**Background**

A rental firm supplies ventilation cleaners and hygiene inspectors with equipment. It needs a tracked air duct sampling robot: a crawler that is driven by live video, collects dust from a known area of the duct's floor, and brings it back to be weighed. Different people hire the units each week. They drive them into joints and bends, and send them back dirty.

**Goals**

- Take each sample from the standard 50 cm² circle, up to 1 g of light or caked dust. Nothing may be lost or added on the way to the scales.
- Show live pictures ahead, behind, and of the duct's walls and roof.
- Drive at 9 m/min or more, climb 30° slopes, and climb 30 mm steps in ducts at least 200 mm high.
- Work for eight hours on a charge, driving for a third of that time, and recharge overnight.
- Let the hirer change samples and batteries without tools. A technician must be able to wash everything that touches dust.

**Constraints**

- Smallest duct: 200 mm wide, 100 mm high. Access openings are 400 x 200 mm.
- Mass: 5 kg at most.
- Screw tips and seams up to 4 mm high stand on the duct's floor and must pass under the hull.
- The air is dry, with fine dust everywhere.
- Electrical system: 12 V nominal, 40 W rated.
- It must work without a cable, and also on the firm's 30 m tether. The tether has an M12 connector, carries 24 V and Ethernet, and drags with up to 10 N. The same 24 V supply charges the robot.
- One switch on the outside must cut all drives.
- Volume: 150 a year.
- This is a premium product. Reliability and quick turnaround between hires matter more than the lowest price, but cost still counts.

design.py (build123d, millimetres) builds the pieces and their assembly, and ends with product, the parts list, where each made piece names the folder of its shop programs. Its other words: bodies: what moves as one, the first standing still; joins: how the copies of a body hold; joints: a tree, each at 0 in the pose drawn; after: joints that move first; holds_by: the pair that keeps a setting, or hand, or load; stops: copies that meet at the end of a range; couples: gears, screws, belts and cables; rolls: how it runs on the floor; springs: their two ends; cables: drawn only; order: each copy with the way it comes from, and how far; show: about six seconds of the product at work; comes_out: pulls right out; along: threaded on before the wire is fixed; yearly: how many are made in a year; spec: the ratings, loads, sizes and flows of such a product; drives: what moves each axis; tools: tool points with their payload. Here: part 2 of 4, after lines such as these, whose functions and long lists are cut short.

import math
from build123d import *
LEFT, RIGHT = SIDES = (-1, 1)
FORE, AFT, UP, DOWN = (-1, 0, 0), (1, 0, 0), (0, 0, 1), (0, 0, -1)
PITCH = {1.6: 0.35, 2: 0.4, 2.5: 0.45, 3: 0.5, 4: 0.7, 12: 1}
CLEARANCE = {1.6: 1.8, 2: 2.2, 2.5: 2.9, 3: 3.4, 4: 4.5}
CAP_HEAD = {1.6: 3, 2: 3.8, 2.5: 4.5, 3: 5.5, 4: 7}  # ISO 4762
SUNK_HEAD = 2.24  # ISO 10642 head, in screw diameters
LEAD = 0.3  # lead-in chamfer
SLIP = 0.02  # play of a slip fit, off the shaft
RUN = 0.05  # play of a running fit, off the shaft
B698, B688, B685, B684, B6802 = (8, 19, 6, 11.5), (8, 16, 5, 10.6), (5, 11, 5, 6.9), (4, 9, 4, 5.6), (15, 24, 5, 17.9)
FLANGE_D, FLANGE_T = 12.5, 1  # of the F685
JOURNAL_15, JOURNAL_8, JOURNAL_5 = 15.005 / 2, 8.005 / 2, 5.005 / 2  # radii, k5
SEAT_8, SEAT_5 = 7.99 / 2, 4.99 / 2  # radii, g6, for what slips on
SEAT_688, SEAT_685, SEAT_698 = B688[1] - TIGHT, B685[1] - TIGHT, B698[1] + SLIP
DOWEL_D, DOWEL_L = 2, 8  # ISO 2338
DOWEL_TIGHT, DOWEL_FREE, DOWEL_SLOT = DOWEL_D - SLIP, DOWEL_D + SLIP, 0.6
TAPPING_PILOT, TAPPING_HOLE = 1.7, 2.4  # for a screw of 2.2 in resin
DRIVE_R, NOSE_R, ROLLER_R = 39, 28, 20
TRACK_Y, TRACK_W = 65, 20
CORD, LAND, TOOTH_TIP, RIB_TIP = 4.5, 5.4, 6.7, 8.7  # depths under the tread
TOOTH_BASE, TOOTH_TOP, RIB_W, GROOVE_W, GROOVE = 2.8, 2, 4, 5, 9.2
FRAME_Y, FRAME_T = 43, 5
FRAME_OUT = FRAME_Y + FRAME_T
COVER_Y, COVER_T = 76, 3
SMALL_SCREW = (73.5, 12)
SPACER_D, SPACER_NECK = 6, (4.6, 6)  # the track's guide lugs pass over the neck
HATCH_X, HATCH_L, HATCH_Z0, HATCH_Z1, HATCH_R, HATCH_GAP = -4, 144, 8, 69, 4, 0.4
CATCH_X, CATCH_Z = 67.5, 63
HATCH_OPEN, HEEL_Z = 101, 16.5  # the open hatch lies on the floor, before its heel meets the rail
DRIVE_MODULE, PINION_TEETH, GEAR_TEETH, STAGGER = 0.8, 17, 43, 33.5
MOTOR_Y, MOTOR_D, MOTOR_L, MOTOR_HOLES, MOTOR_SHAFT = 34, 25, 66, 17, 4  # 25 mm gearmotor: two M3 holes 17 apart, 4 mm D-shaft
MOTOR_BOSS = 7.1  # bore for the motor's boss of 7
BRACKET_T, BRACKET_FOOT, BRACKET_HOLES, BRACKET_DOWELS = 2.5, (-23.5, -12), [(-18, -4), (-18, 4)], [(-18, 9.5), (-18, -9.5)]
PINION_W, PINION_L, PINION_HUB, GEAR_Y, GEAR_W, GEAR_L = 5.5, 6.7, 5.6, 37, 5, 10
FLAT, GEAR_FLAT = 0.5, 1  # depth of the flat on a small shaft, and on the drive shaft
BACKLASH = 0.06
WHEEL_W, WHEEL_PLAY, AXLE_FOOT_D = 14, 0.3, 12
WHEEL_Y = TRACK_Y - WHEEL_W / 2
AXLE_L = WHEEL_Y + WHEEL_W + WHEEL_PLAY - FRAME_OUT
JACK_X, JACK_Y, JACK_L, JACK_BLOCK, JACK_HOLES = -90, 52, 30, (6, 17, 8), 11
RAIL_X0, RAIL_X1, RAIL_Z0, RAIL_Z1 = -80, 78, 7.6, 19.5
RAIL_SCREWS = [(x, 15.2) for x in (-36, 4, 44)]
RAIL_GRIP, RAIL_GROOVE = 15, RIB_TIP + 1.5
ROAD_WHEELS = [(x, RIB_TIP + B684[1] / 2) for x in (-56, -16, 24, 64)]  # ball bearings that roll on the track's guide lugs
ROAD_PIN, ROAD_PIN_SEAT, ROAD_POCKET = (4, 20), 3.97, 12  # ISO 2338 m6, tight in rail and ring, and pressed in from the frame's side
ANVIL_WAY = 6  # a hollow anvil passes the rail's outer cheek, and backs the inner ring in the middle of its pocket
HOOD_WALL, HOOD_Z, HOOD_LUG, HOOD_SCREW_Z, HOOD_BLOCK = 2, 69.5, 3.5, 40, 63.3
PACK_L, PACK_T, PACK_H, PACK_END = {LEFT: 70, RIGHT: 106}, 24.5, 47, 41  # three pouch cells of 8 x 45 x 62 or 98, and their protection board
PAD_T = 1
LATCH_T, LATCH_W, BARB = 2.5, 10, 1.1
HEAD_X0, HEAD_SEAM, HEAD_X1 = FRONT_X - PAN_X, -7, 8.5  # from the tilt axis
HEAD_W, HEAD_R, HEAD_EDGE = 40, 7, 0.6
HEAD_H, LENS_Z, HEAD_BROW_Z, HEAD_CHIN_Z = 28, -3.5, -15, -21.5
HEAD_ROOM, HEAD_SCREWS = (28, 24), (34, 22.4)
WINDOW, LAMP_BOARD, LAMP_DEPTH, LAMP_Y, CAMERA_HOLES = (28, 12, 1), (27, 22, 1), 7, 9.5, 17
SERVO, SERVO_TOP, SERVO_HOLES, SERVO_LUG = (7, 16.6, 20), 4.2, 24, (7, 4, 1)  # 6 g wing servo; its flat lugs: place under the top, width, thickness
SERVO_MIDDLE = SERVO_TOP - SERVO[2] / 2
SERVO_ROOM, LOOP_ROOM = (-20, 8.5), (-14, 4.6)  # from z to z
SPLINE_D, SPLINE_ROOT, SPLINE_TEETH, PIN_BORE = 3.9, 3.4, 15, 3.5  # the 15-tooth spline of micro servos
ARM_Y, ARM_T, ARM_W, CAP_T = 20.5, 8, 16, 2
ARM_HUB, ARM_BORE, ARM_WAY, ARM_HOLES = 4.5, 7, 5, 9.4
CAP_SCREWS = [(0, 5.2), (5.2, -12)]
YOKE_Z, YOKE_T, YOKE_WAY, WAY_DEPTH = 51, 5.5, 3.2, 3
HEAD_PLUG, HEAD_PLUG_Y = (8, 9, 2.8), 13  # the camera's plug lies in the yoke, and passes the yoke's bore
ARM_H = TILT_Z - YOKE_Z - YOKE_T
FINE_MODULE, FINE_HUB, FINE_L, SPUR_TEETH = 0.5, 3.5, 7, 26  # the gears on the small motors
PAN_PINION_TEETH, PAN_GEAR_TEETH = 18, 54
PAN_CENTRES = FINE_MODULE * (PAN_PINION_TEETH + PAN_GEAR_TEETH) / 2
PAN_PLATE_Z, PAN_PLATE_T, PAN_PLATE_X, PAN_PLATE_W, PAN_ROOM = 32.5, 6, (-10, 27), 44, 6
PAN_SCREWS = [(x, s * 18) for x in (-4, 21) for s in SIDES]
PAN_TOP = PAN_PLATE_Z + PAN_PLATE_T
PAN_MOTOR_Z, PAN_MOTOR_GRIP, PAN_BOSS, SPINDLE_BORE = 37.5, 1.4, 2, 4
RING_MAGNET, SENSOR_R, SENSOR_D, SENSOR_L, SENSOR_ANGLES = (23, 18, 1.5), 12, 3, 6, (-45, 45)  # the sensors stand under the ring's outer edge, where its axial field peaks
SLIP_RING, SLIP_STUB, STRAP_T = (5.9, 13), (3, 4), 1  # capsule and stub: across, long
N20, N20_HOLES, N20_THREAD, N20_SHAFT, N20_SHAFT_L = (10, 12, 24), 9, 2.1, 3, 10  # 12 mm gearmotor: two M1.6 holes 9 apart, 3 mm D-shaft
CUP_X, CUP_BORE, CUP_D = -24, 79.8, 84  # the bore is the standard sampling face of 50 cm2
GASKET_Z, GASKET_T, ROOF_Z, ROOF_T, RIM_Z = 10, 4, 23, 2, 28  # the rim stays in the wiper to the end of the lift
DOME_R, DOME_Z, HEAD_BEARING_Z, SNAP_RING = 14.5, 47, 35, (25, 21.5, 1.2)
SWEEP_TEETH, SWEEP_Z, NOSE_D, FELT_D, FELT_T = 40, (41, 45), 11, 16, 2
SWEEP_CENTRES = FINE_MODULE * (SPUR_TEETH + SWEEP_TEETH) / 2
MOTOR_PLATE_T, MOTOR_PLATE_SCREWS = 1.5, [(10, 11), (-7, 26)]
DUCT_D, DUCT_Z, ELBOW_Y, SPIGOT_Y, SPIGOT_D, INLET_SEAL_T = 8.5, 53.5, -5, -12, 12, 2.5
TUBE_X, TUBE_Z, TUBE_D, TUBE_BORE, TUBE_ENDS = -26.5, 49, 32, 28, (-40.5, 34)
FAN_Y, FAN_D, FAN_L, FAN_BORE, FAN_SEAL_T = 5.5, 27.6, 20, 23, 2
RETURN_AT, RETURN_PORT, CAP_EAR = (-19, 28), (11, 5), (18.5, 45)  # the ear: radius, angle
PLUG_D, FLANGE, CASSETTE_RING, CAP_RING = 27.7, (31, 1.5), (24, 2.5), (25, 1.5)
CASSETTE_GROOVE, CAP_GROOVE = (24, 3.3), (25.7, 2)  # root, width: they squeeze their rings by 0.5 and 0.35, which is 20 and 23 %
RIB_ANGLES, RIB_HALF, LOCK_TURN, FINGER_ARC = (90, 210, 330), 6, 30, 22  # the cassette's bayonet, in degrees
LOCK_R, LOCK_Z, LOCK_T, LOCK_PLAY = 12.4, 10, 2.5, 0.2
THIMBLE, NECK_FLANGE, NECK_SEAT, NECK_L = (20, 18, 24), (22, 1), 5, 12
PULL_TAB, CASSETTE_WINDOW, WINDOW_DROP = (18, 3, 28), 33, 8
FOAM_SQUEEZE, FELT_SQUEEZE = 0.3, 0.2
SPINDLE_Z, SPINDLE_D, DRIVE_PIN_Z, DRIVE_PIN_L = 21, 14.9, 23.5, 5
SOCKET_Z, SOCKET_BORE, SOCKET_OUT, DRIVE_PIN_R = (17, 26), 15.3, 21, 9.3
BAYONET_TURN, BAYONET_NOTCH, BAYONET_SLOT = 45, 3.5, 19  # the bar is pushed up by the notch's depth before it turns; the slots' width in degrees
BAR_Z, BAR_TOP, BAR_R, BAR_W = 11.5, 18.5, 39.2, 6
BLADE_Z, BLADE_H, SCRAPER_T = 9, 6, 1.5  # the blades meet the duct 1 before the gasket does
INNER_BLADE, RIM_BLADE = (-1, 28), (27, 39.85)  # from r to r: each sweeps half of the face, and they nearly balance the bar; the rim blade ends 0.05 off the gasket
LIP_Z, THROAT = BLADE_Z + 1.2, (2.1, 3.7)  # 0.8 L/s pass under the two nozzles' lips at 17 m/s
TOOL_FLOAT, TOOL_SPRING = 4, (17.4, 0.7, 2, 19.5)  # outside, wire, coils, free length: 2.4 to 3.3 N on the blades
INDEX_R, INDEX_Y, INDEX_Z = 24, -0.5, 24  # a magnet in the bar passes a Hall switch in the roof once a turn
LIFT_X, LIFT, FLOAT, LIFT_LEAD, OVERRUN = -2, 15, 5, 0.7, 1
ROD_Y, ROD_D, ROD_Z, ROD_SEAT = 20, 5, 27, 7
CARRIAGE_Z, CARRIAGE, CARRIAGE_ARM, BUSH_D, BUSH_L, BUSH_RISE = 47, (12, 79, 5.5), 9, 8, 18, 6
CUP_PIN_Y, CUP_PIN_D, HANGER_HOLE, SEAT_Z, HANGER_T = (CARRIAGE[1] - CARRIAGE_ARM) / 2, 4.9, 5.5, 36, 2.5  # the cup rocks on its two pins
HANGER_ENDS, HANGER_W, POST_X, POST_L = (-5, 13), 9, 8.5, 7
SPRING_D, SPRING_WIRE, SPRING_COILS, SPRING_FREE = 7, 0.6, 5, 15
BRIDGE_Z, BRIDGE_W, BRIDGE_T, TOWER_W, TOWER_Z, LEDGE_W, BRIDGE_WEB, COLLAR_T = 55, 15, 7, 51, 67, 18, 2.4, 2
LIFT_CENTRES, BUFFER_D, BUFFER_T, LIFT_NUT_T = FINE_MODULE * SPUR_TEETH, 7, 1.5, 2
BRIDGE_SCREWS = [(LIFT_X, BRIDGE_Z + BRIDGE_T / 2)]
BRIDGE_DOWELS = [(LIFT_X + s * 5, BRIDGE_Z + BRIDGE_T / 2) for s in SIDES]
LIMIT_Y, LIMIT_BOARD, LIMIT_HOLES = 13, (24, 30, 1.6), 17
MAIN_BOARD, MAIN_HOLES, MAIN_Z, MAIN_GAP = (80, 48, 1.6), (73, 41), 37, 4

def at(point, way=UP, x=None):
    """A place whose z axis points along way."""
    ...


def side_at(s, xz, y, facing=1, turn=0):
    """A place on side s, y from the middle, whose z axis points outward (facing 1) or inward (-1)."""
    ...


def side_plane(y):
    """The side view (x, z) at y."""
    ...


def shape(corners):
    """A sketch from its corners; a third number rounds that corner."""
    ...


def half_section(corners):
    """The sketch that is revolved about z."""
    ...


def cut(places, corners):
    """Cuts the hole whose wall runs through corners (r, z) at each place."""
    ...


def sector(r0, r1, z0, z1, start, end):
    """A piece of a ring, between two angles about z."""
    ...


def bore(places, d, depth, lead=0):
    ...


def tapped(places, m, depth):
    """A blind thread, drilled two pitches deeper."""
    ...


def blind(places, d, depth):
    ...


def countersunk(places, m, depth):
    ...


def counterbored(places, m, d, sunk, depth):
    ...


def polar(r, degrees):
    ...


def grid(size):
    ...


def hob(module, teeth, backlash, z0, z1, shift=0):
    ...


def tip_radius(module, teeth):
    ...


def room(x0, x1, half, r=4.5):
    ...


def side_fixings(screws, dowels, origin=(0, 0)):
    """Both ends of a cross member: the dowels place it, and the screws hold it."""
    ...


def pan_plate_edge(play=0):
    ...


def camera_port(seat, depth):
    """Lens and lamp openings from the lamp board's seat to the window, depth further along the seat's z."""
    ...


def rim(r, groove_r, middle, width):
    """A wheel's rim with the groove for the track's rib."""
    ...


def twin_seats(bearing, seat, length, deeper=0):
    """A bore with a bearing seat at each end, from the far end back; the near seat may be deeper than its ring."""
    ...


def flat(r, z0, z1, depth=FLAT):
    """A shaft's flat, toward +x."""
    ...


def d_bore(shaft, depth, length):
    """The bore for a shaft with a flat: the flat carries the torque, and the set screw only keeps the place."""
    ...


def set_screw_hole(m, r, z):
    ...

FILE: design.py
GEAR_TIP, GEAR_PILOT, GEAR_SET = tip_radius(DRIVE_MODULE, GEAR_TEETH), 8 - 2 * GEAR_FLAT, 7.1
GEAR = [(GEAR_TIP, 0, LEAD), (GEAR_TIP, GEAR_W, LEAD), (8, GEAR_W), (8, GEAR_L - 0.5), (5.5, GEAR_L - 0.5), (5.5, GEAR_L), (GEAR_PILOT / 2, GEAR_L, GEAR_FLAT + LEAD), (GEAR_PILOT / 2, 0)]


def make_drive_gear():
    with BuildPart() as gear:
        revolve(half_section(GEAR), Axis.Z)
        d_bore(8, GEAR_FLAT, GEAR_L)
        hob(DRIVE_MODULE, GEAR_TEETH, BACKLASH, 0, GEAR_W)
        set_screw_hole(3, 8, GEAR_SET)
    return gear.part


PINION_PILOT = MOTOR_SHAFT - 2 * FLAT
PINION_TIP = tip_radius(DRIVE_MODULE, PINION_TEETH)
PINION = [(PINION_TIP, 0, LEAD), (PINION_TIP, PINION_W, LEAD), (PINION_HUB / 2, PINION_W), (PINION_HUB / 2, PINION_L), (PINION_PILOT / 2, PINION_L), (PINION_PILOT / 2, 0, FLAT + LEAD)]


def make_drive_pinion():
    """It is bonded on the motor's D-shaft against the flat's shoulder, and runs greased."""
    with BuildPart() as pinion:
        revolve(half_section(PINION), Axis.Z)
        d_bore(MOTOR_SHAFT, FLAT, PINION_L)
        hob(DRIVE_MODULE, PINION_TEETH, BACKLASH, 0, PINION_W)
    return pinion.part


def make_motor_bracket():
    """The motor's face lies on z = 0, and the foot reaches the frame, where two dowels set the gears' mesh."""
    x0, x1, r = *BRACKET_FOOT, MOTOR_D / 2
    with BuildPart() as bracket:
        with BuildSketch():
            Circle(r)
            add(shape([(x0, -r, 1), (0, -r), (0, r), (x0, r, 1)]))
        extrude(amount=BRACKET_T)
        extrude(shape([(x0, -r, 1), (x1, -r), (x1, r), (x0, r, 1)]), FRAME_Y - MOTOR_Y, dir=UP)
        bore([at((0, 0, BRACKET_T))], MOTOR_BOSS, BRACKET_T)
        countersunk([at((0, s * MOTOR_HOLES / 2, BRACKET_T)) for s in SIDES], 3, BRACKET_T)
        tapped([at((x, y, FRAME_Y - MOTOR_Y)) for x, y in BRACKET_HOLES], 3, 6)
        blind([at((x, y, FRAME_Y - MOTOR_Y)) for x, y in BRACKET_DOWELS], DOWEL_TIGHT, DOWEL_L / 2 + 1)
    return bracket.part


def wheel_section(track_r):
    return [*rim(track_r - TOOTH_TIP, track_r - GROOVE, WHEEL_W / 2, WHEEL_W), *twin_seats(B688, SEAT_688, WHEEL_W)]


def make_idler():
    with BuildPart() as idler:
        revolve(half_section(wheel_section(NOSE_R)), Axis.Z)
    return idler.part


def make_roller():
    with BuildPart() as roller:
        revolve(half_section(wheel_section(ROLLER_R)), Axis.Z)
    return roller.part


def tapped_ends(m, depth, length):
    """A bore that is drilled through and tapped from both ends, from the far end back."""
    core = (m - PITCH[m]) / 2
    return [(m / 2, length), (m / 2, length - depth), (core, length - depth), (core, depth), (m / 2, depth), (m / 2, 0)]


FOOT_L = WHEEL_Y - FRAME_OUT
AXLE = [(AXLE_FOOT_D / 2, 0, LEAD), (AXLE_FOOT_D / 2, FOOT_L - 0.6), (5, FOOT_L - 0.6), (5, FOOT_L), (SEAT_8, FOOT_L), (SEAT_8, AXLE_L, LEAD), *tapped_ends(4, 8.5, AXLE_L)]
SPACER_L = COVER_Y - FRAME_OUT
NECK_ENDS = [TRACK_Y - FRAME_OUT + s * SPACER_NECK[1] / 2 for s in SIDES]
SPACER = [(SPACER_D / 2, 0, LEAD), (SPACER_D / 2, NECK_ENDS[0]), *[(SPACER_NECK[0] / 2, z) for z in NECK_ENDS], (SPACER_D / 2, NECK_ENDS[1]), (SPACER_D / 2, SPACER_L, LEAD),
          *tapped_ends(2.5, 7.5, SPACER_L)]


def make_axle():
    with BuildPart() as axle:
        revolve(half_section(AXLE), Axis.Z)
    return axle.part


def make_cover_spacer():
    with BuildPart() as spacer:
        revolve(half_section(SPACER), Axis.Z)
    return spacer.part


def make_jack_block():
    w, length, h = JACK_BLOCK
    with BuildPart() as block:
        with BuildSketch():
            RectangleRounded(w, length, 1)
        extrude(amount=h)
        bore([at((0, s * JACK_HOLES / 2, h)) for s in SIDES], CLEARANCE[2.5], h)
        bore([at((w / 2, 0, JACK_Y - FRAME_OUT), AFT)], 3, w)
    return block.part


def make_rail(s):
    """It carries the road wheels, clear of the track's teeth, and is the floor of the bay."""
    with BuildPart() as rail:
        edge = [(RAIL_X0, RAIL_Z0 + 2), (RAIL_X0 + 2, RAIL_Z0), (RAIL_X1 - 2, RAIL_Z0), (RAIL_X1, RAIL_Z0 + 2), (RAIL_X1, RAIL_Z1), (RAIL_X0, RAIL_Z1)]
        extrude(side_plane(s * FRAME_OUT) * shape(edge), SPACER_L, dir=(0, s, 0))
        with BuildSketch():
            with Locations((0, s * TRACK_Y)):
                Rectangle(200, GROOVE_W)
        extrude(amount=RAIL_GROOVE, mode=Mode.SUBTRACT)
        with BuildSketch():
            with Locations(*[(x, s * TRACK_Y) for x, z in ROAD_WHEELS]):
                RectangleRounded(ROAD_POCKET, GROOVE_W, 2.2)
        extrude(amount=RIB_TIP + B684[1] + 0.5, mode=Mode.SUBTRACT)
        bore([side_at(s, p, FRAME_OUT, -1) for p in ROAD_WHEELS], ROAD_PIN_SEAT, TRACK_Y - FRAME_OUT, LEAD)
        bore([side_at(s, p, COVER_Y) for p in ROAD_WHEELS], ANVIL_WAY, COVER_Y - TRACK_Y)
        with BuildSketch():  # room for the hatch's heel
            with Locations((HATCH_X, s * (COVER_Y + 1.5))):
                RectangleRounded(HATCH_L + 3, 10, 2.2)
        extrude(amount=HEEL_Z, mode=Mode.SUBTRACT)
        counterbored([side_at(s, p, COVER_Y) for p in RAIL_SCREWS], 3, 6, SPACER_L - RAIL_GRIP, SPACER_L)
        tapped([side_at(s, SMALL_SCREW, COVER_Y)], 2, 6)
    return rail.part


def make_left_rail():
    return make_rail(LEFT)


def make_right_rail():
    return make_rail(RIGHT)


HOOD_HALF, HOOD_H, LATCH_Y = HATCH_L / 2 + HOOD_WALL, HOOD_Z - RAIL_Z1, HOOD_SCREW_Z - RAIL_Z1


def make_hood(s):
    """It stands on the rail, with its back on z = 0, and keeps the track's dirt out of the bay.
    It has a wall with a latch at each end of the pack, and behind the pack a room for the plug and two fingers."""
    half, h, aft, standing = HOOD_HALF, HOOD_H, -s, (Align.CENTER, Align.MIN, Align.MIN)
    middle, inner, barb, tip = aft * (PACK_END - PACK_L[s] / 2 - HATCH_X), PACK_L[s] / 2 + 0.3, PAD_T + PACK_T, SPACER_L - 0.3
    with BuildPart() as hood:
        with BuildSketch():
            add(shape([(-half, 0), (half, 0), (half, h, 4), (-half, h, 4)]))
            Rectangle(HATCH_L, h - HOOD_WALL, align=(Align.CENTER, Align.MIN), mode=Mode.SUBTRACT)
            for k in SIDES:
                add(shape([(k * HOOD_BLOCK, h - 1), (k * HOOD_BLOCK, h - 11, 2), (k * (half - 1), h - 11), (k * (half - 1), h - 2.5), (k * (half - 2.5), h - 1)]))
                add(shape([(k * HOOD_BLOCK, 0), (k * (half - 1), 0), (k * (half - 1), 3), (k * HOOD_BLOCK, 3)]))
        extrude(amount=SPACER_L)
        with BuildSketch():
            with Locations(*[(k * (HOOD_BLOCK + half - 1) / 2, LATCH_Y) for k in SIDES]):
                Rectangle(half - 1 - HOOD_BLOCK, 12)
        extrude(amount=HOOD_LUG)
        for k in SIDES:
            wall = middle + k * inner
            with Locations((wall + k * LATCH_T / 2, 0, 0)):
                Box(LATCH_T, h - 1, barb, align=standing)
                with Locations(*[(0, LATCH_Y + j * (LATCH_W + 1) / 2, HOOD_LUG) for j in SIDES]):
                    Box(LATCH_T, 1, barb, align=(Align.CENTER, Align.CENTER, Align.MIN), mode=Mode.SUBTRACT)
            nose = [(-BARB, barb), (LATCH_T, barb), (LATCH_T, tip), (0.3, tip), (-BARB, barb + 0.4)]
            extrude(side_plane(LATCH_Y) * shape([(wall + k * x, z) for x, z in nose]), LATCH_W / 2, both=True)
            with Locations(((wall + k * (half - 1)) / 2, 0, 0)):  # sill
                Box(half - 1 - k * wall, 3, barb, align=standing)
        with Locations((middle + aft * (inner + LATCH_T / 2), 3, barb / 2)):  # way for the pack's leads
            Box(LATCH_T, LATCH_Y - LATCH_W / 2 - 4, barb, align=standing, mode=Mode.SUBTRACT)
        bore([at((k * CATCH_X, LATCH_Y, HOOD_LUG)) for k in SIDES], CLEARANCE[3], HOOD_LUG)
        bore([at((k * CATCH_X, CATCH_Z - RAIL_Z1, SPACER_L)) for k in SIDES], 5.4, 2)
    return hood.part


def make_bay_hood():
    """The left bay holds the short pack, and ahead of it the way to the cassette."""
    return make_hood(LEFT)


def make_battery_hood():
    return make_hood(RIGHT)


def pack_pad(s):
    """It keeps the pack off the frame's metal. It sticks to the pack and comes out with it, so that the frame's screws lie free."""
    with BuildPart() as pad:
        with BuildSketch():
            RectangleRounded(PACK_L[s], PACK_H, 1)
        extrude(amount=PAD_T)
    return pad.part


def make_battery_pad():
    return pack_pad(RIGHT)


def make_short_battery_pad():
    return pack_pad(LEFT)


# ---------------------------------------------------------------- camera

SENSORS = [polar(SENSOR_R, a) for a in SENSOR_ANGLES]


def make_pan_plate():
    motor, top = PAN_MOTOR_Z - PAN_PLATE_Z, PAN_PLATE_T + PAN_BOSS
    with BuildPart() as plate:
        extrude(pan_plate_edge(), PAN_PLATE_T, dir=UP)
        with BuildSketch():
            with Locations((PAN_CENTRES, 0)):
                RectangleRounded(N20[0] + 1, N20[1] + 2.5, 3.5)
        extrude(amount=top)
        with BuildSketch():
            with Locations((PAN_CENTRES, 0)):
                RectangleRounded(N20[0] + 2, N20[1] + 2, 2.2)
        extrude(amount=motor, mode=Mode.SUBTRACT)
        bore([at((0, 0, PAN_PLATE_T))], SEAT_688, B688[2] + 0.1, LEAD)  # deeper than the ring, so that the screws put no load on the balls
        bore([at((0, 0, PAN_PLATE_T))], 13, PAN_PLATE_T)
        bore([at((PAN_CENTRES, 0, top))], 4.1, top)
        counterbored([at((PAN_CENTRES, s * N20_HOLES / 2, top)) for s in SIDES], 1.6, 3.3, top - motor - PAN_MOTOR_GRIP, top)
        bore([at((x, y, PAN_PLATE_T)) for x, y in SENSORS], SENSOR_D + 0.1, PAN_PLATE_T)
        bore([at((x, y, PAN_PLATE_T)) for x, y in PAN_SCREWS], CLEARANCE[2.5], PAN_PLATE_T)
    return plate.part


def make_slip_ring_strap():
    """It lies under the pan plate's front screws, and keeps the slip ring's stub from turning."""
    (x, y), r = PAN_SCREWS[1], SLIP_STUB[0] / 2 + 0.15
    with BuildPart() as strap:
        with BuildSketch():
            with Locations((x, 0)):
                SlotCenterToCenter(2 * y, 6, rotation=90)
            add(shape([(x, -5), (4, -5, 3), (4, 5, 3), (x, 5)]))
            with Locations(*PAN_SCREWS[:2]):
                Circle(CLEARANCE[2.5] / 2, mode=Mode.SUBTRACT)
            add(Circle(r, mode=Mode.PRIVATE) & shape([(-2 * r, -2 * r), (r - FLAT, -2 * r), (r - FLAT, 2 * r), (-2 * r, 2 * r)]), mode=Mode.SUBTRACT)
        extrude(amount=STRAP_T)
    return strap.part


PAN_TIP, STUB_Z, STUB_TOP = tip_radius(FINE_MODULE, PAN_GEAR_TEETH), YOKE_Z - PAN_TOP, YOKE_Z + YOKE_T - PAN_TOP
PAN_TEETH_Z = (1 + RING_MAGNET[2], PAN_ROOM - 0.5)
MAGNET_SEAT, CAPSULE_BORE, CAPSULE_TOP = RING_MAGNET[1] / 2 - 0.05, SLIP_RING[0] + 0.1, SLIP_RING[1] - B688[2]
PAN_SPINDLE = [(JOURNAL_8, -B688[2], LEAD), (JOURNAL_8, 0), (5.2, 0), (5.2, 1), (MAGNET_SEAT, 1), (MAGNET_SEAT, PAN_TEETH_Z[0]), (PAN_TIP, PAN_TEETH_Z[0]), (PAN_TIP, PAN_TEETH_Z[1]),
               (5.2, PAN_TEETH_Z[1]), (5.2, PAN_ROOM), (JOURNAL_8, PAN_ROOM), (JOURNAL_8, STUB_Z), (3.5 - SLIP / 2, STUB_Z), (3.5 - SLIP / 2, STUB_TOP, LEAD), (SPINDLE_BORE / 2, STUB_TOP),
               (SPINDLE_BORE / 2, CAPSULE_TOP), (CAPSULE_BORE / 2, CAPSULE_TOP), (CAPSULE_BORE / 2, -B688[2], LEAD)]


def make_pan_spindle():
    """The slip ring's capsule sits in its lower end, and the ring magnet under its gear."""
    with BuildPart() as spindle:
        revolve(half_section(PAN_SPINDLE), Axis.Z)
        hob(FINE_MODULE, PAN_GEAR_TEETH, BACKLASH, *PAN_TEETH_Z)
        flat(3.5, STUB_Z, STUB_TOP)
        with Locations((0, 0, STUB_TOP)):  # the slip ring's lead turns in here
            Box(YOKE_WAY, 5, WAY_DEPTH, align=(Align.CENTER, Align.MAX, Align.MAX), mode=Mode.SUBTRACT)
    return spindle.part


FINE_HUB_R = 3.75


def fine_section(teeth):
    tip = tip_radius(FINE_MODULE, teeth)
    return [(FINE_HUB_R, 0, LEAD), (FINE_HUB_R, FINE_HUB), (tip, FINE_HUB), (tip, FINE_L, LEAD), *[((N20_SHAFT + SLIP) / 2, z, LEAD) for z in (FINE_L, 0)]]


def fine_gear(teeth):
    """A gear for a 3 mm shaft; its set screw bears on the flat."""
    with BuildPart() as gear:
        revolve(half_section(fine_section(teeth)), Axis.Z)
        hob(FINE_MODULE, teeth, BACKLASH, FINE_HUB, FINE_L)
        set_screw_hole(2, FINE_HUB_R, FINE_HUB / 2)
    return gear.part


def make_pan_pinion():
    return fine_gear(PAN_PINION_TEETH)


def make_spur_gear():
    return fine_gear(SPUR_TEETH)


ARM_SCREWS = grid((ARM_HOLES, 2 * ARM_Y + ARM_T))


def make_yoke():
    reach = ARM_Y + ARM_T
    with BuildPart() as yoke:
        with BuildSketch():
            RectangleRounded(ARM_W, 2 * (reach + CAP_T), 1)
        extrude(amount=YOKE_T)
        with BuildSketch(Plane.XY.offset(YOKE_T)):  # cable way
            with Locations((0, -reach / 2)):
                SlotOverall(reach, YOKE_WAY, rotation=90)
            with Locations((0, -HEAD_PLUG_Y)):
                RectangleRounded(HEAD_PLUG[0] + 1, HEAD_PLUG[1] + 3, 1.5)
        extrude(amount=-WAY_DEPTH, mode=Mode.SUBTRACT)
        bore([at((0, 0, 0), DOWN)], 7, YOKE_T, LEAD)
        countersunk([at((x, y, 0), DOWN) for x, y in ARM_SCREWS], 2.5, YOKE_T)
        set_screw_hole(3, ARM_W / 2, YOKE_T / 2)
    return yoke.part


def arm_edge():
    """The tilt axis is the origin."""
    with BuildSketch() as sketch:
        Circle(ARM_W / 2)
        Rectangle(ARM_W, ARM_H, align=(Align.CENTER, Align.MAX))
    return sketch.face()


def make_fork_arm():
    with BuildPart() as arm:
        extrude(arm_edge(), ARM_T, dir=UP)
        with BuildSketch(Plane.XY.offset(ARM_HUB)):  # cable way
            Rectangle(ARM_WAY, ARM_H, align=(Align.CENTER, Align.MAX))
        extrude(amount=ARM_T, mode=Mode.SUBTRACT)
        bore([at((0, 0, 0), DOWN)], ARM_BORE, ARM_T, LEAD)
        tapped([at((x, y, ARM_T)) for x, y in CAP_SCREWS], 2, 4.8)
        tapped([at((s * ARM_HOLES / 2, -ARM_H, ARM_T / 2), (0, -1, 0)) for s in SIDES], 2.5, 5.5)
        set_screw_hole(2.5, ARM_W / 2, ARM_HUB / 2)
    return arm.part


def make_arm_cap():
    with BuildPart() as cap:
        extrude(arm_edge(), CAP_T, dir=UP)
        countersunk([at((x, y, CAP_T)) for x, y in CAP_SCREWS], 2, CAP_T)
    return cap.part


PIN_IN = ARM_Y - HEAD_W / 2
PIN_Z0, PIN_Z1, PIN_MOUTH, BUSH_LIP = -B685[2] - 0.5, PIN_IN + ARM_HUB, 0.8, 1.5
TILT_PIN = [(JOURNAL_5, PIN_Z0, 0.2), (JOURNAL_5, 0), (3.25, 0), (3.25, PIN_IN), ((ARM_BORE - SLIP) / 2, PIN_IN), ((ARM_BORE - SLIP) / 2, PIN_Z1, LEAD), (PIN_BORE / 2, PIN_Z1, PIN_MOUTH), (PIN_BORE / 2, PIN_Z0)]


def make_tilt_pin():
    with BuildPart() as pin:
        revolve(half_section(TILT_PIN), Axis.Z)
        flat(ARM_BORE / 2, PIN_IN, PIN_Z1)
    return pin.part


def spline(play=0):
    return [polar((SPLINE_ROOT if k % 2 else SPLINE_D) / 2 - play, 180 * k / SPLINE_TEETH) for k in range(2 * SPLINE_TEETH)]


def make_servo_pin():
    """The left tilt pin takes the servo's spline."""
    with BuildPart() as pin:
        add(make_tilt_pin())
        extrude(Pos(0, 0, PIN_Z0) * shape(spline()), PIN_Z1 - PIN_Z0, dir=UP, mode=Mode.SUBTRACT)
    return pin.part


HEAD_TOP = LENS_Z + HEAD_H / 2
SHELL_SCREWS = [(y, LENS_Z + z) for y, z in grid(HEAD_SCREWS)]
FRONT_SEAT = at((HEAD_X0 + LAMP_DEPTH, 0, LENS_Z), FORE)
SERVO_SCREWS = [(SERVO_LUG[0] - HEAD_ROOM[0] / 2, SERVO_MIDDLE + s * SERVO_HOLES / 2) for s in SIDES]


def head_half(x0, x1):
    """The head's outer body between x0 and x1; the tilt axis is the y axis."""
    edge = [(HEAD_X0, HEAD_BROW_Z, HEAD_R), (HEAD_SEAM, HEAD_CHIN_Z), (HEAD_X1, HEAD_CHIN_Z), (HEAD_X1, HEAD_TOP), (HEAD_X0, HEAD_TOP, HEAD_R)]
    with BuildPart() as half:
        extrude(Plane.XZ * shape(edge), HEAD_W / 2, both=True)
        chamfer(half.faces().filter_by(Axis.Y).edges(), HEAD_EDGE)
        with Locations(((x0 + x1) / 2, 0, 0)):
            Box(x1 - x0, 2 * HEAD_W, 2 * HEAD_H, mode=Mode.INTERSECT)
    return half.part


def head_room(z0, z1, floor):
    """A pocket from the seam to x = floor."""
    with BuildSketch(Plane.YZ.offset(HEAD_SEAM)) as room_edge:
        with Locations((0, (z0 + z1) / 2)):
            RectangleRounded(HEAD_ROOM[0], z1 - z0, 2.2)
    extrude(room_edge.sketch, floor - HEAD_SEAM, dir=AFT, mode=Mode.SUBTRACT)


def make_head_front():
    with BuildPart() as shell:
        add(head_half(HEAD_X0 - 1, HEAD_SEAM))
        head_room(LENS_Z - HEAD_ROOM[1] / 2, LENS_Z + HEAD_ROOM[1] / 2, HEAD_X0 + LAMP_DEPTH)
        camera_port(FRONT_SEAT, LAMP_DEPTH)
        tapped([at((HEAD_SEAM, y, z), AFT) for y, z in SHELL_SCREWS], 2, 4.8)
    return shell.part

def make_head_rear():
    """The servo's lugs are screwed to the two ledges; beside it the camera's lead lies in a loop."""
    with BuildPart() as shell:
        add(head_half(HEAD_SEAM, HEAD_X1 + 1))
        head_room(*SERVO_ROOM, SERVO[0] / 2)
        head_room(*LOOP_ROOM, HEAD_X1 - 2)
        bore([side_at(s, (0, 0), HEAD_W / 2) for s in SIDES], FLANGE_D + 0.5, FLANGE_T)
        bore([side_at(s, (0, 0), HEAD_W / 2 - FLANGE_T) for s in SIDES], SEAT_685, HEAD_W / 2, LEAD)
        tapped([at((SERVO[0] / 2, y, z), FORE) for y, z in SERVO_SCREWS], 1.6, 3.1)
        counterbored([at((HEAD_X1, y, z), AFT) for y, z in SHELL_SCREWS], 2, 4.1, 3.5, HEAD_X1 - HEAD_SEAM)
    return shell.part


def board(size, holes, d, r=2):
    with BuildPart() as pcb:
        with BuildSketch():
            RectangleRounded(*size[:2], r)
            with Locations(*holes):
                Circle(d / 2, mode=Mode.SUBTRACT)
        extrude(amount=size[2])
    return pcb.part


LAMP_HOLES = [(0, s * CAMERA_HOLES / 2) for s in SIDES]
LENS_HOLE = 8.6
LIMIT_SCREWS = [(s * LIMIT_HOLES / 2, LIMIT_BOARD[1] / 2 - BRIDGE_T / 2) for s in SIDES]


def make_lamp_board():
    with BuildPart() as pcb:
        add(board(LAMP_BOARD, LAMP_HOLES, 2.2))
        bore([at((0, 0, LAMP_BOARD[2]))], LENS_HOLE, LAMP_BOARD[2])
    return pcb.part


def make_main_board():
    return board(MAIN_BOARD, grid(MAIN_HOLES), 2.7)


def make_limit_board():
    return board(LIMIT_BOARD, LIMIT_SCREWS, 2.7)


# ---------------------------------------------------------------- sampler

LIFT_BEARING_Z, LIFT_MOTOR_Z, LIFT_GEAR_Z = BRIDGE_Z + COLLAR_T, TOWER_Z - BRIDGE_WEB, TOWER_Z + FLANGE_T


def make_lift_bridge():
    """Its tower holds the two rods and the lift screw's two flanged bearings, and the motor hangs under the tower's ledge."""
    top, ledge = TOWER_Z - BRIDGE_Z, LIFT_CENTRES + N20[0] / 2 + 1
    half = [(ledge, LEDGE_W / 2, 3), (BRIDGE_W / 2, LEDGE_W / 2, 4.5), (BRIDGE_W / 2, TOWER_W / 2), (0, TOWER_W / 2)]
    with BuildPart() as bridge:
        with BuildSketch():
            Rectangle(BRIDGE_W, 2 * FRAME_Y)
        extrude(amount=BRIDGE_T)
        with BuildSketch():
            Rectangle(BRIDGE_W, TOWER_W)
        extrude(amount=top)
        extrude(Plane.XY.offset(top) * shape([*half, *[(x, -y, *r) for x, y, *r in half[::-1]]]), BRIDGE_WEB, dir=DOWN)
        bore([at((0, 0, 0), DOWN)], FLANGE_D + 0.5, COLLAR_T + FLANGE_T)
        bore([at((0, 0, top)), at((0, 0, COLLAR_T + FLANGE_T), DOWN)], SEAT_685, top - COLLAR_T - 2 * FLANGE_T, LEAD)
        bore([at((LIFT_CENTRES, 0, top))], 4.1, BRIDGE_WEB)
        bore([at((LIFT_CENTRES, s * N20_HOLES / 2, top)) for s in SIDES], CLEARANCE[1.6], BRIDGE_WEB)
        bore([at((0, s * ROD_Y, top)) for s in SIDES], ROD_D, top, LEAD)
        bore([at((0, s * ROD_Y, 0), DOWN) for s in SIDES], BUSH_D + 1, top - ROD_SEAT)  # room for the bushes
        tapped([at((BRIDGE_W / 2, LIMIT_Y + k * LIMIT_HOLES, BRIDGE_T / 2), AFT) for k in (0, 1)], 2.5, 5.2)
        side_fixings(BRIDGE_SCREWS, BRIDGE_DOWELS, (LIFT_X, BRIDGE_Z))
    return bridge.part


LIFT_NUT_Z, RELIEF, CENTRE_HOLE = CARRIAGE_Z - LIFT - OVERRUN - BUFFER_T - LIFT_NUT_T, 1.5, 1.8
SCREW_TIP_Z, STUB_R = LIFT_NUT_Z - LIFT_LEAD, (N20_SHAFT - SLIP) / 2
LIFT_SCREW = [(0, SCREW_TIP_Z), (2, SCREW_TIP_Z, 0.4), (2, BRIDGE_Z - RELIEF), (1.5, BRIDGE_Z - RELIEF), (1.5, BRIDGE_Z), (3.4, BRIDGE_Z), (3.4, LIFT_BEARING_Z), (SEAT_5, LIFT_BEARING_Z),
              (SEAT_5, LIFT_GEAR_Z - 0.1, 0.2), (STUB_R, LIFT_GEAR_Z - 0.1), (STUB_R, LIFT_GEAR_Z + FINE_L, 0.2), (0, LIFT_GEAR_Z + FINE_L)]


def make_lift_screw():
    """M4. It slips through both bearings. Its collar bears on the lower bearing and its gear on the upper one, so that no thrust reaches the motor."""
    with BuildPart() as lead_screw:
        revolve(half_section(LIFT_SCREW), Axis.Z)
        flat(N20_SHAFT / 2, LIFT_GEAR_Z, LIFT_GEAR_Z + FINE_L)
        cut([at((0, 0, SCREW_TIP_Z))], [(CENTRE_HOLE / 2, 0), (0, CENTRE_HOLE / 2)])
    return lead_screw.part


BUSH_SHOULDER = BUSH_RISE + CARRIAGE[2]
BUSH = [(BUSH_D / 2 - SLIP, 0, LEAD), (BUSH_D / 2 - SLIP, BUSH_SHOULDER), (4.9, BUSH_SHOULDER), (4.9, BUSH_L, LEAD), (ROD_D / 2, BUSH_L, LEAD), (ROD_D / 2, 0, LEAD)]


def make_guide_bush():
    """The rods centre the two bushes while their epoxy sets."""
    with BuildPart() as bush:
        revolve(half_section(BUSH), Axis.Z)
    return bush.part


ROD_R, PRESS_R, ROD_RUN, ROD_L = (ROD_D - RUN) / 2, (ROD_D + SLIP) / 2, TOWER_Z - ROD_SEAT - ROD_Z, TOWER_Z - ROD_Z
ROD = [(0, 0), (ROD_R, 0, 0.5), (ROD_R, ROD_RUN), (PRESS_R, ROD_RUN), (PRESS_R, ROD_L, LEAD), (0, ROD_L)]


def make_guide_rod():
    with BuildPart() as rod:
        revolve(half_section(ROD), Axis.Z)
    return rod.part


CARRIAGE_TOP, CLIP_T = CARRIAGE_Z + CARRIAGE[2], 0.7
HANGER_Z = SEAT_Z - HANGER_T
CLIP_Z = HANGER_Z - CLIP_T
CLIP_GROOVE = (CLIP_Z, CLIP_Z + CLIP_T + 0.05)  # for a DIN 6799 clip 4
CUP_PIN = [(0, CLIP_Z - 1.5), (CUP_PIN_D / 2, CLIP_Z - 1.5, 0.5), (CUP_PIN_D / 2, CLIP_GROOVE[0]), (2, CLIP_GROOVE[0]), (2, CLIP_GROOVE[1]), (CUP_PIN_D / 2, CLIP_GROOVE[1]),
           (CUP_PIN_D / 2, CARRIAGE_Z - LEAD), (PRESS_R, CARRIAGE_Z), (PRESS_R, CARRIAGE_TOP), (3.5, CARRIAGE_TOP), (3.5, CARRIAGE_TOP + 1, LEAD), (0, CARRIAGE_TOP + 1)]


def make_cup_pin():
    with BuildPart() as pin:
        revolve(half_section(CUP_PIN), Axis.Z)
    return pin.part


def hanger_blank():
    with BuildSketch() as blank:
        add(room(*HANGER_ENDS, HANGER_W / 2, 1.5))
        Circle(HANGER_HOLE / 2, mode=Mode.SUBTRACT)
    return blank.face()


def make_cup_hanger():
    """It stays on its pin, between clip and spring, when the cup is unscrewed to be washed."""
    with BuildPart() as hanger:
        extrude(hanger_blank(), HANGER_T, dir=UP)
        bore([at((POST_X, 0, HANGER_T))], 2.5, HANGER_T)
    return hanger.part


def make_carriage():
    """Its two arms reach forward to the cup's middle, so that the springs press the cup squarely."""
    (w, length, h), reach = CARRIAGE, CUP_X - LIFT_X
    tip, inner = reach - CARRIAGE_ARM / 2, length / 2 - CARRIAGE_ARM
    half = [(w / 2, length / 2, 3), (tip, length / 2, 2), (tip, inner, 2), (-w / 2, inner, 4.5)]
    with BuildPart() as carriage:
        extrude(shape(half + [(x, -y, r) for x, y, r in half[::-1]]), h, dir=UP)
        bore([at((0, 0, h))], 4, h)  # it is the lift screw's nut
        bore([at((0, s * ROD_Y, h)) for s in SIDES], BUSH_D, h, LEAD)
        bore([at((reach, s * CUP_PIN_Y, h)) for s in SIDES], ROD_D, h, LEAD)
        bore([at((w / 2, LIMIT_Y, h / 2), AFT)], 3.1, 2)
    return carriage.part


def tube(d, bore_d, length):
    with BuildPart() as ring:
        with BuildSketch():
            Circle(d / 2)
            Circle(bore_d / 2, mode=Mode.SUBTRACT)
        extrude(amount=length)
    return ring.part


def make_lift_buffer():
    return tube(BUFFER_D, 4.2, BUFFER_T)


def make_cup_spring():
    return tube(SPRING_D, SPRING_D - 2 * SPRING_WIRE, CARRIAGE_Z - SEAT_Z)


def make_tool_spring():
    return tube(TOOL_SPRING[0], TOOL_SPRING[0] - 2 * TOOL_SPRING[1], HEAD_BEARING_Z - SOCKET_Z[1])


def make_cup_gasket():
    return tube(CUP_D, CUP_BORE, GASKET_T)


def make_spindle_seal():
    return tube(FELT_D, NOSE_D + 0.2, FELT_T)


def make_inlet_seal():
    return tube(SPIGOT_D, DUCT_D, INLET_SEAL_T)


def make_fan_seal():
    return tube(FAN_D, FAN_BORE, FAN_SEAL_T)


FELT_TOP, FAN_SEAT_Y, BEARING_TOP = SWEEP_Z[1] + FELT_T * (1 - FELT_SQUEEZE), FAN_Y - FAN_SEAL_T * (1 - FOAM_SQUEEZE), HEAD_BEARING_Z + B6802[2]
SWEEP_GEAR_Z = SWEEP_Z[1] - FINE_L
EAR = (TUBE_X + polar(*CAP_EAR)[0], TUBE_Z + polar(*CAP_EAR)[1])


def air_duct():
    """From the spindle's nose, over to the tube's axis and into the filter."""
    with BuildPart() as duct:
        with BuildLine() as way:
            FilletPolyline((0, 0, FELT_TOP), (0, 0, DUCT_Z), (TUBE_X, ELBOW_Y, TUBE_Z), (TUBE_X, SPIGOT_Y - 1, TUBE_Z), radius=5)
        with BuildSketch(Plane.XY.offset(FELT_TOP)):
            Circle(DUCT_D / 2)
        sweep(path=way.wire())
    return duct.part


def make_sampler_body():
    """The cup, about the z axis. The air rises through the spindle, passes duct, filter and fan, and comes back through the roof.
    With the belly pan off and the cassette drawn, two screws and one plug free it, and it drops out for washing."""
    top, (y0, y1), upright_on = ROOF_Z + ROOF_T, TUBE_ENDS, (Align.CENTER, Align.CENTER, Align.MIN)
    on_tube = lambda y, way: at((TUBE_X, y, TUBE_Z), (0, way, 0))
    with BuildPart() as body:
        revolve(half_section([(CUP_BORE / 2, GASKET_Z + GASKET_T), (CUP_D / 2, GASKET_Z + GASKET_T), (CUP_D / 2, RIM_Z, 0.5), (CUP_BORE / 2, RIM_Z), (CUP_BORE / 2, top),
                              (DOME_R, top), (DOME_R, DOME_Z), (FELT_D / 2 + 1.5, DOME_Z), (FELT_D / 2 + 1.5, FELT_TOP + 1.7), (0, FELT_TOP + 1.7), (0, ROOF_Z), (CUP_BORE / 2, ROOF_Z, 0.5)]), Axis.Z)
        # The tube for cassette and fan, on two feet, and the ear for its cap
        with BuildSketch(side_plane(y0)):
            with Locations((TUBE_X, TUBE_Z)):
                Circle(TUBE_D / 2)
        extrude(amount=y0 - y1)
        with BuildSketch(Plane.XY.offset(top - 1)):
            with Locations(RETURN_AT):
                SlotOverall(RETURN_PORT[0] + 4, RETURN_PORT[1] + 4)
            with Locations((RETURN_AT[0] - 2, -RETURN_AT[1])):
                SlotOverall(RETURN_PORT[0] + 4, 4)
        extrude(amount=TUBE_Z - 4 - top)
        with BuildSketch(side_plane(y1)):
            with Locations(EAR):
                SlotCenterPoint((-1.5, -1.5), (0, 0), 6)
        extrude(amount=8)
        # The sweep gear's case, and the bosses for the motor plate
        with BuildSketch(Plane.XY.offset(DOME_Z)):
            with Locations((0, SWEEP_CENTRES)):
                Circle(9.5)
            for x, y in MOTOR_PLATE_SCREWS:
                SlotCenterPoint((0.85 * x, y + 0.15 * (SWEEP_CENTRES - y)), (x, y), 6)
        extrude(amount=SWEEP_GEAR_Z - 2 - DOME_Z)
        # The two posts that are screwed to the hangers, and the index sensor's blind boss
        with Locations(*[(POST_X, s * CUP_PIN_Y, top - 1) for s in SIDES]):
            Box(POST_L, HANGER_W, HANGER_Z - top + 1, align=upright_on)
        countersunk([at((POST_X, s * CUP_PIN_Y, ROOF_Z), DOWN) for s in SIDES], 2.5, HANGER_Z - ROOF_Z)
        with Locations((0, -INDEX_R, INDEX_Z)):
            Cylinder(SENSOR_D, SENSOR_L, align=upright_on)
        bore([at((0, -INDEX_R, INDEX_Z + SENSOR_L))], SENSOR_D + 0.2, SENSOR_L)
        # Air passage
        bore([on_tube(y0, -1)], TUBE_BORE, FAN_SEAT_Y - 2 - y0, 0.8)
        bore([on_tube(y1, 1)], TUBE_BORE, y1 - FAN_SEAT_Y, 0.6)
        bore([on_tube(y1, 1)], FAN_BORE, y1 - y0)
        for angle in RIB_ANGLES:  # lugs of the cassette's bayonet; their ends stop its ribs, locked and open
            add(on_tube(y0, 1) * sector(LOCK_R, TUBE_BORE / 2 + 0.5, LOCK_Z, LOCK_Z + LOCK_T, angle + RIB_HALF, angle + 360 / len(RIB_ANGLES) - LOCK_TURN - RIB_HALF))
        with BuildSketch(Plane.XY.offset(TUBE_Z - SPIGOT_D / 2 - 0.5)):
            SlotCenterPoint((TUBE_X / 2, ELBOW_Y / 2), (0, 0), SPIGOT_D + 0.5)
        extrude(amount=DUCT_Z - TUBE_Z + SPIGOT_D)
        with Locations(on_tube(SPIGOT_Y, 1)):
            Cylinder(SPIGOT_D / 2, ELBOW_Y - SPIGOT_Y, align=upright_on)
        add(air_duct(), mode=Mode.SUBTRACT)
        with BuildSketch(Plane.XY.offset(ROOF_Z)):
            with Locations(RETURN_AT):
                SlotOverall(*RETURN_PORT)
        extrude(amount=TUBE_Z - 2 - ROOF_Z, mode=Mode.SUBTRACT)
        # Rooms of the snap ring, the bearing, the spindle's gear, the felt seal and the spindle's nose
        seat, groove, gear = B6802[1] / 2 + 0.05, SNAP_RING[0] / 2 + 0.05, tip_radius(FINE_MODULE, SWEEP_TEETH) + 0.5
        ring_z, felt, nose = HEAD_BEARING_Z - SNAP_RING[2] - 0.1, FELT_D / 2 + 0.1, NOSE_D / 2 + 0.3
        cut([at((0, 0, 0))], [(seat + 0.8, ROOF_Z), (seat, ROOF_Z + 0.8), (seat, ring_z), (groove, ring_z), (groove, HEAD_BEARING_Z), (seat, HEAD_BEARING_Z), (seat, BEARING_TOP), (gear, BEARING_TOP),
                              (gear, SWEEP_Z[1] + 0.5), (felt, SWEEP_Z[1] + 0.5), (felt, FELT_TOP), (nose, FELT_TOP), (nose, FELT_TOP + 1), (DUCT_D / 2 - 0.5, FELT_TOP + 1)])
        spur = tip_radius(FINE_MODULE, SPUR_TEETH) + 0.6
        cut([at((0, SWEEP_CENTRES, 0))], [(spur, DOME_Z + 2), (spur, BEARING_TOP), (5, BEARING_TOP), (5, SWEEP_GEAR_Z - 0.5)])
        bore([at((x, y, DOME_Z)) for x, y in MOTOR_PLATE_SCREWS] + [side_at(RIGHT, EAR, y1)], TAPPING_PILOT, 6)
    return body.part


def make_motor_plate():
    """It comes off the cup with the sweep motor, and closes the gears' case; its holes have the play to set the mesh."""
    with BuildPart() as plate:
        with BuildSketch():
            add(shape([(-9.5, 10, 1), (5, 10), (7, 8), (13, 8, 2), (13, 21, 3), (-2, 29, 3), (-9.5, 29, 2)]))
            for spots, d in (([(0, SWEEP_CENTRES)], 4.1), ([(s * N20_HOLES / 2, SWEEP_CENTRES) for s in SIDES], CLEARANCE[1.6]), (MOTOR_PLATE_SCREWS, TAPPING_HOLE)):
                with Locations(*spots):
                    Circle(d / 2, mode=Mode.SUBTRACT)
        extrude(amount=MOTOR_PLATE_T)
    return plate.part


def plug_section(seal, groove, length, hollow):
    """A hollow plug with a flange and one O-ring; z runs in from the tube's end."""
    r, (d, t), root, z0, z1, floor = PLUG_D / 2, FLANGE, groove[0] / 2, seal - groove[1] / 2, seal + groove[1] / 2, 0.5
    return [(0, -t), (d / 2, -t, LEAD), (d / 2, 0), (r, 0), (r, z0), (root, z0), (root, z1), (r, z1), (r, length), (hollow, length), (hollow, floor), (0, floor)]


CASSETTE_SEAL, CAP_SEAL, PLUG_L, CAP_L = 3.2, 1.5, 6, 3.5
NECK_Z = SPIGOT_Y - INLET_SEAL_T * (1 - FOAM_SQUEEZE) - TUBE_ENDS[0]
THIMBLE_Z = NECK_Z - NECK_FLANGE[1]


def make_cassette():
    """A cage for the filter thimble, on the clean side of it. Its O-ring stays at the tube's mouth and crosses no port.
    A finger on each rib turns behind a lug in the tube, and holds it against the inlet seal."""
    (w, t, length), grip, back, finger = PULL_TAB, THIMBLE[0] / 2 - 0.1, -FLANGE[1], LOCK_Z + LOCK_T + LOCK_PLAY
    with BuildPart() as cassette:
        revolve(half_section(plug_section(CASSETTE_SEAL, CASSETTE_GROOVE, PLUG_L, 10.5)), Axis.Z)
        revolve(half_section([(grip, THIMBLE_Z - NECK_SEAT), (grip + 1.6, THIMBLE_Z - NECK_SEAT), (grip + 1.6, THIMBLE_Z), (grip, THIMBLE_Z, 0.5)]), Axis.Z)
        r0, r1 = 11.2, TUBE_BORE / 2 - 0.4
        rib = shape([(r0, PLUG_L - 1), (r1, PLUG_L - 1), (r1, THIMBLE_Z - 2), (r0, THIMBLE_Z)])
        for angle in RIB_ANGLES:
            extrude(Rot(0, 0, angle) * (Plane.XZ * rib), 1.25, both=True)
            add(sector(r0 + 0.2, r1 - 0.1, finger, finger + LOCK_T, angle, angle + FINGER_ARC))
        tab = [(t / 2, back), (t / 2, back - length + 5), (t / 2 + 1.5, back - length + 3, 1), (t / 2 + 1.5, back - length, 1)]  # it ends in a bead for finger and thumb
        extrude(Plane.YZ * shape(tab + [(-c[0], *c[1:]) for c in tab[::-1]]), w / 2, both=True)
    return cassette.part


NECK = [(NECK_FLANGE[0] / 2, 0), (NECK_FLANGE[0] / 2, NECK_FLANGE[1]), (THIMBLE[1] / 2 + 0.04, NECK_FLANGE[1]), (THIMBLE[1] / 2 + 0.04, NECK_FLANGE[1] + NECK_SEAT, 0.8),
        (DUCT_D / 2 + 0.75, NECK_FLANGE[1] + NECK_SEAT), (DUCT_D / 2 + 0.75, NECK_L), (DUCT_D / 2, NECK_L), (DUCT_D / 2, 0, LEAD)]


def make_filter_neck():
    """It reaches into the thimble, so that dust can't fall back out. Thimble and neck are weighed as one, before and after."""
    with BuildPart() as neck:
        revolve(half_section(NECK), Axis.Z)
    return neck.part


FAN_LEAD_R, POST_ANGLE, POST_W, FAN_NOTCH = 7, 10, 3, 1.5


def make_fan_cap():
    """Its three posts press the fan on its seal, and one keys it by the notch in its rim; the air leaves between them."""
    ear, post = polar(*CAP_EAR), TUBE_ENDS[1] - FAN_Y - FAN_L - CAP_L
    with BuildPart() as cap:
        revolve(half_section(plug_section(CAP_SEAL, CAP_GROOVE, CAP_L, 11)), Axis.Z)
        for count, length in ((3, post), (1, post + FAN_NOTCH)):
            with BuildSketch(Plane.XY.offset(CAP_L)):
                with PolarLocations(12.5, count, POST_ANGLE):
                    Rectangle(2, POST_W)
            extrude(amount=length)
        with BuildSketch():
            with Locations(ear):
                SlotCenterPoint((-1.5, -1.5), (0, 0), 6)
        extrude(amount=-FLANGE[1])
        bore([at((*ear, 0))], TAPPING_HOLE, FLANGE[1])
        bore([at((FAN_LEAD_R, 0, 1))], 2, 3)  # the fan's lead is sealed in here, and the cap comes off with the fan
    return cap.part


SWEEP_TIP, NOSE_TOP = tip_radius(FINE_MODULE, SWEEP_TEETH), FELT_TOP + 0.6
HEAD_SPINDLE = [(SPINDLE_D / 2, SPINDLE_Z, 0.5), (SPINDLE_D / 2, HEAD_BEARING_Z - 0.5), (JOURNAL_15, HEAD_BEARING_Z), (JOURNAL_15, BEARING_TOP), (8.9, BEARING_TOP), (8.9, SWEEP_Z[0]),
                (SWEEP_TIP, SWEEP_Z[0]), (SWEEP_TIP, SWEEP_Z[1]), (NOSE_D / 2, SWEEP_Z[1]), (NOSE_D / 2, NOSE_TOP, LEAD), (DUCT_D / 2, NOSE_TOP), (DUCT_D / 2, SPINDLE_Z, 0.5)]


def make_head_spindle():
    """It is the suction pipe too. Two pins in it carry the tool bar."""
    with BuildPart() as spindle:
        revolve(half_section(HEAD_SPINDLE), Axis.Z)
        hob(FINE_MODULE, SWEEP_TEETH, BACKLASH, *SWEEP_Z)
        bore([at((0, SPINDLE_D / 2, DRIVE_PIN_Z), (0, 1, 0))], DOWEL_TIGHT, SPINDLE_D)
    return spindle.part


def along_bar(section, plan):
    """The solid that has this section (y, z) along the bar, and this plan."""
    with BuildPart() as solid:
        extrude(Plane.YZ * shape(section), BAR_R + 1, both=True)
        extrude(shape(plan), BAR_TOP + 1, dir=UP, mode=Mode.INTERSECT)
    return solid.part


NOZZLES = [(0, INNER_BLADE, 10, 8.5), (180, RIM_BLADE, 6, RIM_BLADE[0])]  # angle, blade, and the duct's width and where it begins to narrow


def make_tool_bar():
    """It turns anticlockwise, seen from above. Each scraper is the rear wall of a nozzle of its own, so that all it loosens reaches the filter.
    The spindle's pins lie in the notches of a J-slot bayonet, which let it rise and rock against its spring, and drive it both ways."""
    (y0, y1), (floor, rim_z), slot_top, under, root, wall = THROAT, SOCKET_Z, BLADE_Z + BLADE_H, BAR_Z + 1, -4, 1.3
    pin_top, pin_low, half, w = DRIVE_PIN_Z + DOWEL_D / 2, DRIVE_PIN_Z - DOWEL_D / 2 - TOOL_FLOAT - 0.3, BAYONET_SLOT / 2, SCRAPER_T / 2 + 0.1
    mouth = lambda blade: (max(blade[0], 0), min(blade[1], BAR_R - 1.6))
    block = lambda x0, x1, y: shape([(x0, y0), (x1, y0), (x1, y), (x0, y)])
    with BuildPart() as bar:
        with BuildSketch(Plane.XY.offset(BAR_Z)):
            Rectangle(2 * BAR_R, BAR_W)
        extrude(amount=BAR_TOP - BAR_Z)
        for angle, blade, wide, narrows in NOZZLES:
            turn, (x0, x1) = Rot(0, 0, angle), mouth(blade)
            add(turn * along_bar([(y0, BAR_Z), (y1 + wall, BAR_Z), (wide + wall, BAR_Z + 2), (wide + wall, BAR_TOP), (y0, BAR_TOP)],
                                 [(root - wall, 0), (x1 + wall, 0), (x1 + wall, y1 + wall), (narrows + 0.5, wide + wall), (root - wall, wide + wall)]))
            extrude(turn * Pos(0, 0, LIP_Z) * block(x0 - wall, x1 + wall, y1 + wall), BAR_Z - LIP_Z, dir=UP)
        Cylinder(BAR_R, 2 * BAR_TOP + 2, mode=Mode.INTERSECT)
        with Locations((0, 0, slot_top - 0.5)):
            Cylinder(SOCKET_OUT / 2, rim_z - slot_top + 0.5, align=(Align.CENTER, Align.CENTER, Align.MIN))
        cut([at((0, 0, 0))], [(SOCKET_BORE / 2 + 0.4, rim_z), (SOCKET_BORE / 2, rim_z - 0.4), (SOCKET_BORE / 2, floor), (6.5, floor), (6.5, slot_top + 1)])
        for angle, blade, wide, narrows in NOZZLES:
            turn, (x0, x1), notch, entry = Rot(0, 0, angle), mouth(blade), angle + 90, angle + 90 - BAYONET_TURN
            add(turn * along_bar([(y0, under), (y1, under), (wide, under + 2), (wide, floor), (y0, floor)], [(root, 0), (x1, 0), (x1, y1), (narrows, wide), (root, wide)]), mode=Mode.SUBTRACT)
            extrude(turn * Pos(0, 0, BLADE_Z) * block(x0, x1, y1), under - BLADE_Z, dir=UP, mode=Mode.SUBTRACT)
            for top, start, end in ((pin_top, notch - half, notch + half), (pin_top - BAYONET_NOTCH, entry, notch), (rim_z, entry - half, entry + half)):
                add(sector(SPINDLE_D / 2, DRIVE_PIN_R + 0.25, pin_low, top, start, end), mode=Mode.SUBTRACT)
            # The scraper's slot has an open mouth, and three pairs of ribs grip the scraper
            slot, middle, length = [(w + 0.4, BAR_Z), (w, BAR_Z + 0.6), (w, slot_top)], sum(blade) / 2, blade[1] - blade[0]
            extrude(turn * (Plane.YZ.offset(middle) * shape(slot + [(-y, z) for y, z in slot[::-1]])), length / 2 + 0.3, both=True, mode=Mode.SUBTRACT)
            for x, s in ((middle + k * length / 3, s) for k in (-1, 0, 1) for s in SIDES):
                extrude(turn * (Plane.YZ.offset(x) * shape([(s * w, BAR_Z + 0.6), (s * (w - 0.28), BAR_Z + 2), (s * (w - 0.28), slot_top), (s * w, slot_top)])), 0.75, both=True)
        bore([at((INDEX_R, INDEX_Y, BAR_TOP))], 3.2, 2)
    return bar.part


def strip(blade):
    with BuildPart() as scraper:
        with BuildSketch():
            Rectangle(blade[1] - blade[0], BLADE_H)  # square corners, so that the edge scrapes over its whole length
        extrude(amount=SCRAPER_T)
    return scraper.part


def make_scraper():
    return strip(INNER_BLADE)


def make_rim_scraper():
    return strip(RIM_BLADE)


# ---------------------------------------------------------------- bought parts

def turned(corners):
    with BuildPart() as part:
        revolve(half_section(corners), Axis.Z)
    return part.part


def screw(kind, m, length):
    """ISO 10642, ISO 7380, ISO 4762 and ISO 4026 screws; the shank points to -z."""
    r, sunk = m / 2, SUNK_HEAD * m / 2
    head, top, key = {"sunk": ([(r, r - sunk), (sunk, 0)], 0, 0.62), "set": ([(r, 0)], 0, 0.48),
                      "button": ([(r, 0), (0.95 * m, 0), (0.95 * m, 0.1 * m), (0.75 * m, 0.38 * m), (0.42 * m, 0.55 * m)], 0.55 * m, 0.62),
                      "cap": ([(r, 0), (CAP_HEAD[m] / 2, 0), (CAP_HEAD[m] / 2, m, 0.1 * m)], m, 0.8)}[kind]
    with BuildPart() as part:
        revolve(half_section([(0, -length), (r, -length, 0.1 * m), *head, (0, top)]), Axis.Z)
        with BuildSketch(Plane.XY.offset(top)):
            RegularPolygon(key * r, 6, major_radius=False)
        extrude(amount=-0.42 * m, mode=Mode.SUBTRACT)
    return part.part


def hexagon(flats, height, hole=0, shank=None):
    with BuildPart() as part:
        with BuildSketch():
            RegularPolygon(flats / 2, 6, major_radius=False, rotation=30)
            if hole:
                Circle(hole / 2, mode=Mode.SUBTRACT)
        extrude(amount=height)
        if shank:
            Cylinder(shank[0] / 2, shank[1], align=(Align.CENTER, Align.CENTER, Align.MAX))
    return part.part


def rings(bearing, flanged=False):
    d, outside, w, shoulder = bearing
    corner = [(FLANGE_D / 2, 0), (FLANGE_D / 2, FLANGE_T), (outside / 2, FLANGE_T)] if flanged else [(outside / 2, 0, LEAD)]
    inner = turned([(d / 2, 0, 0.2), (shoulder / 2, 0), (shoulder / 2, w), (d / 2, w, 0.2)])
    return inner, turned([(shoulder / 2 + 0.1, 0), *corner, (outside / 2, w, LEAD), (shoulder / 2 + 0.1, w)])


def disc(d, h):
    return turned([(0, 0), (d / 2, 0, 0.15), (d / 2, h, 0.15), (0, h)])


def make_track_motor():
    r = MOTOR_D / 2
    with BuildPart() as motor:
        revolve(half_section([(0, -MOTOR_L), (r, -MOTOR_L, 1), (r, -54), (r - 0.3, -54), (r - 0.3, -23), (r, -23), (r, 0), (3.5, 0), (3.5, BRACKET_T), (2.03, BRACKET_T), (2.03, -8), (0, -8)]), Axis.Z)
        bore([at((0, s * MOTOR_HOLES / 2, 0)) for s in SIDES], 3, 5)
    return motor.part


def d_shaft(d, length, start):
    with BuildPart() as shaft:
        revolve(half_section([(0, -6), (d / 2, -6), (d / 2, length, 0.2), (0, length)]), Axis.Z)
        flat(d / 2, start, length)
    return shaft.part
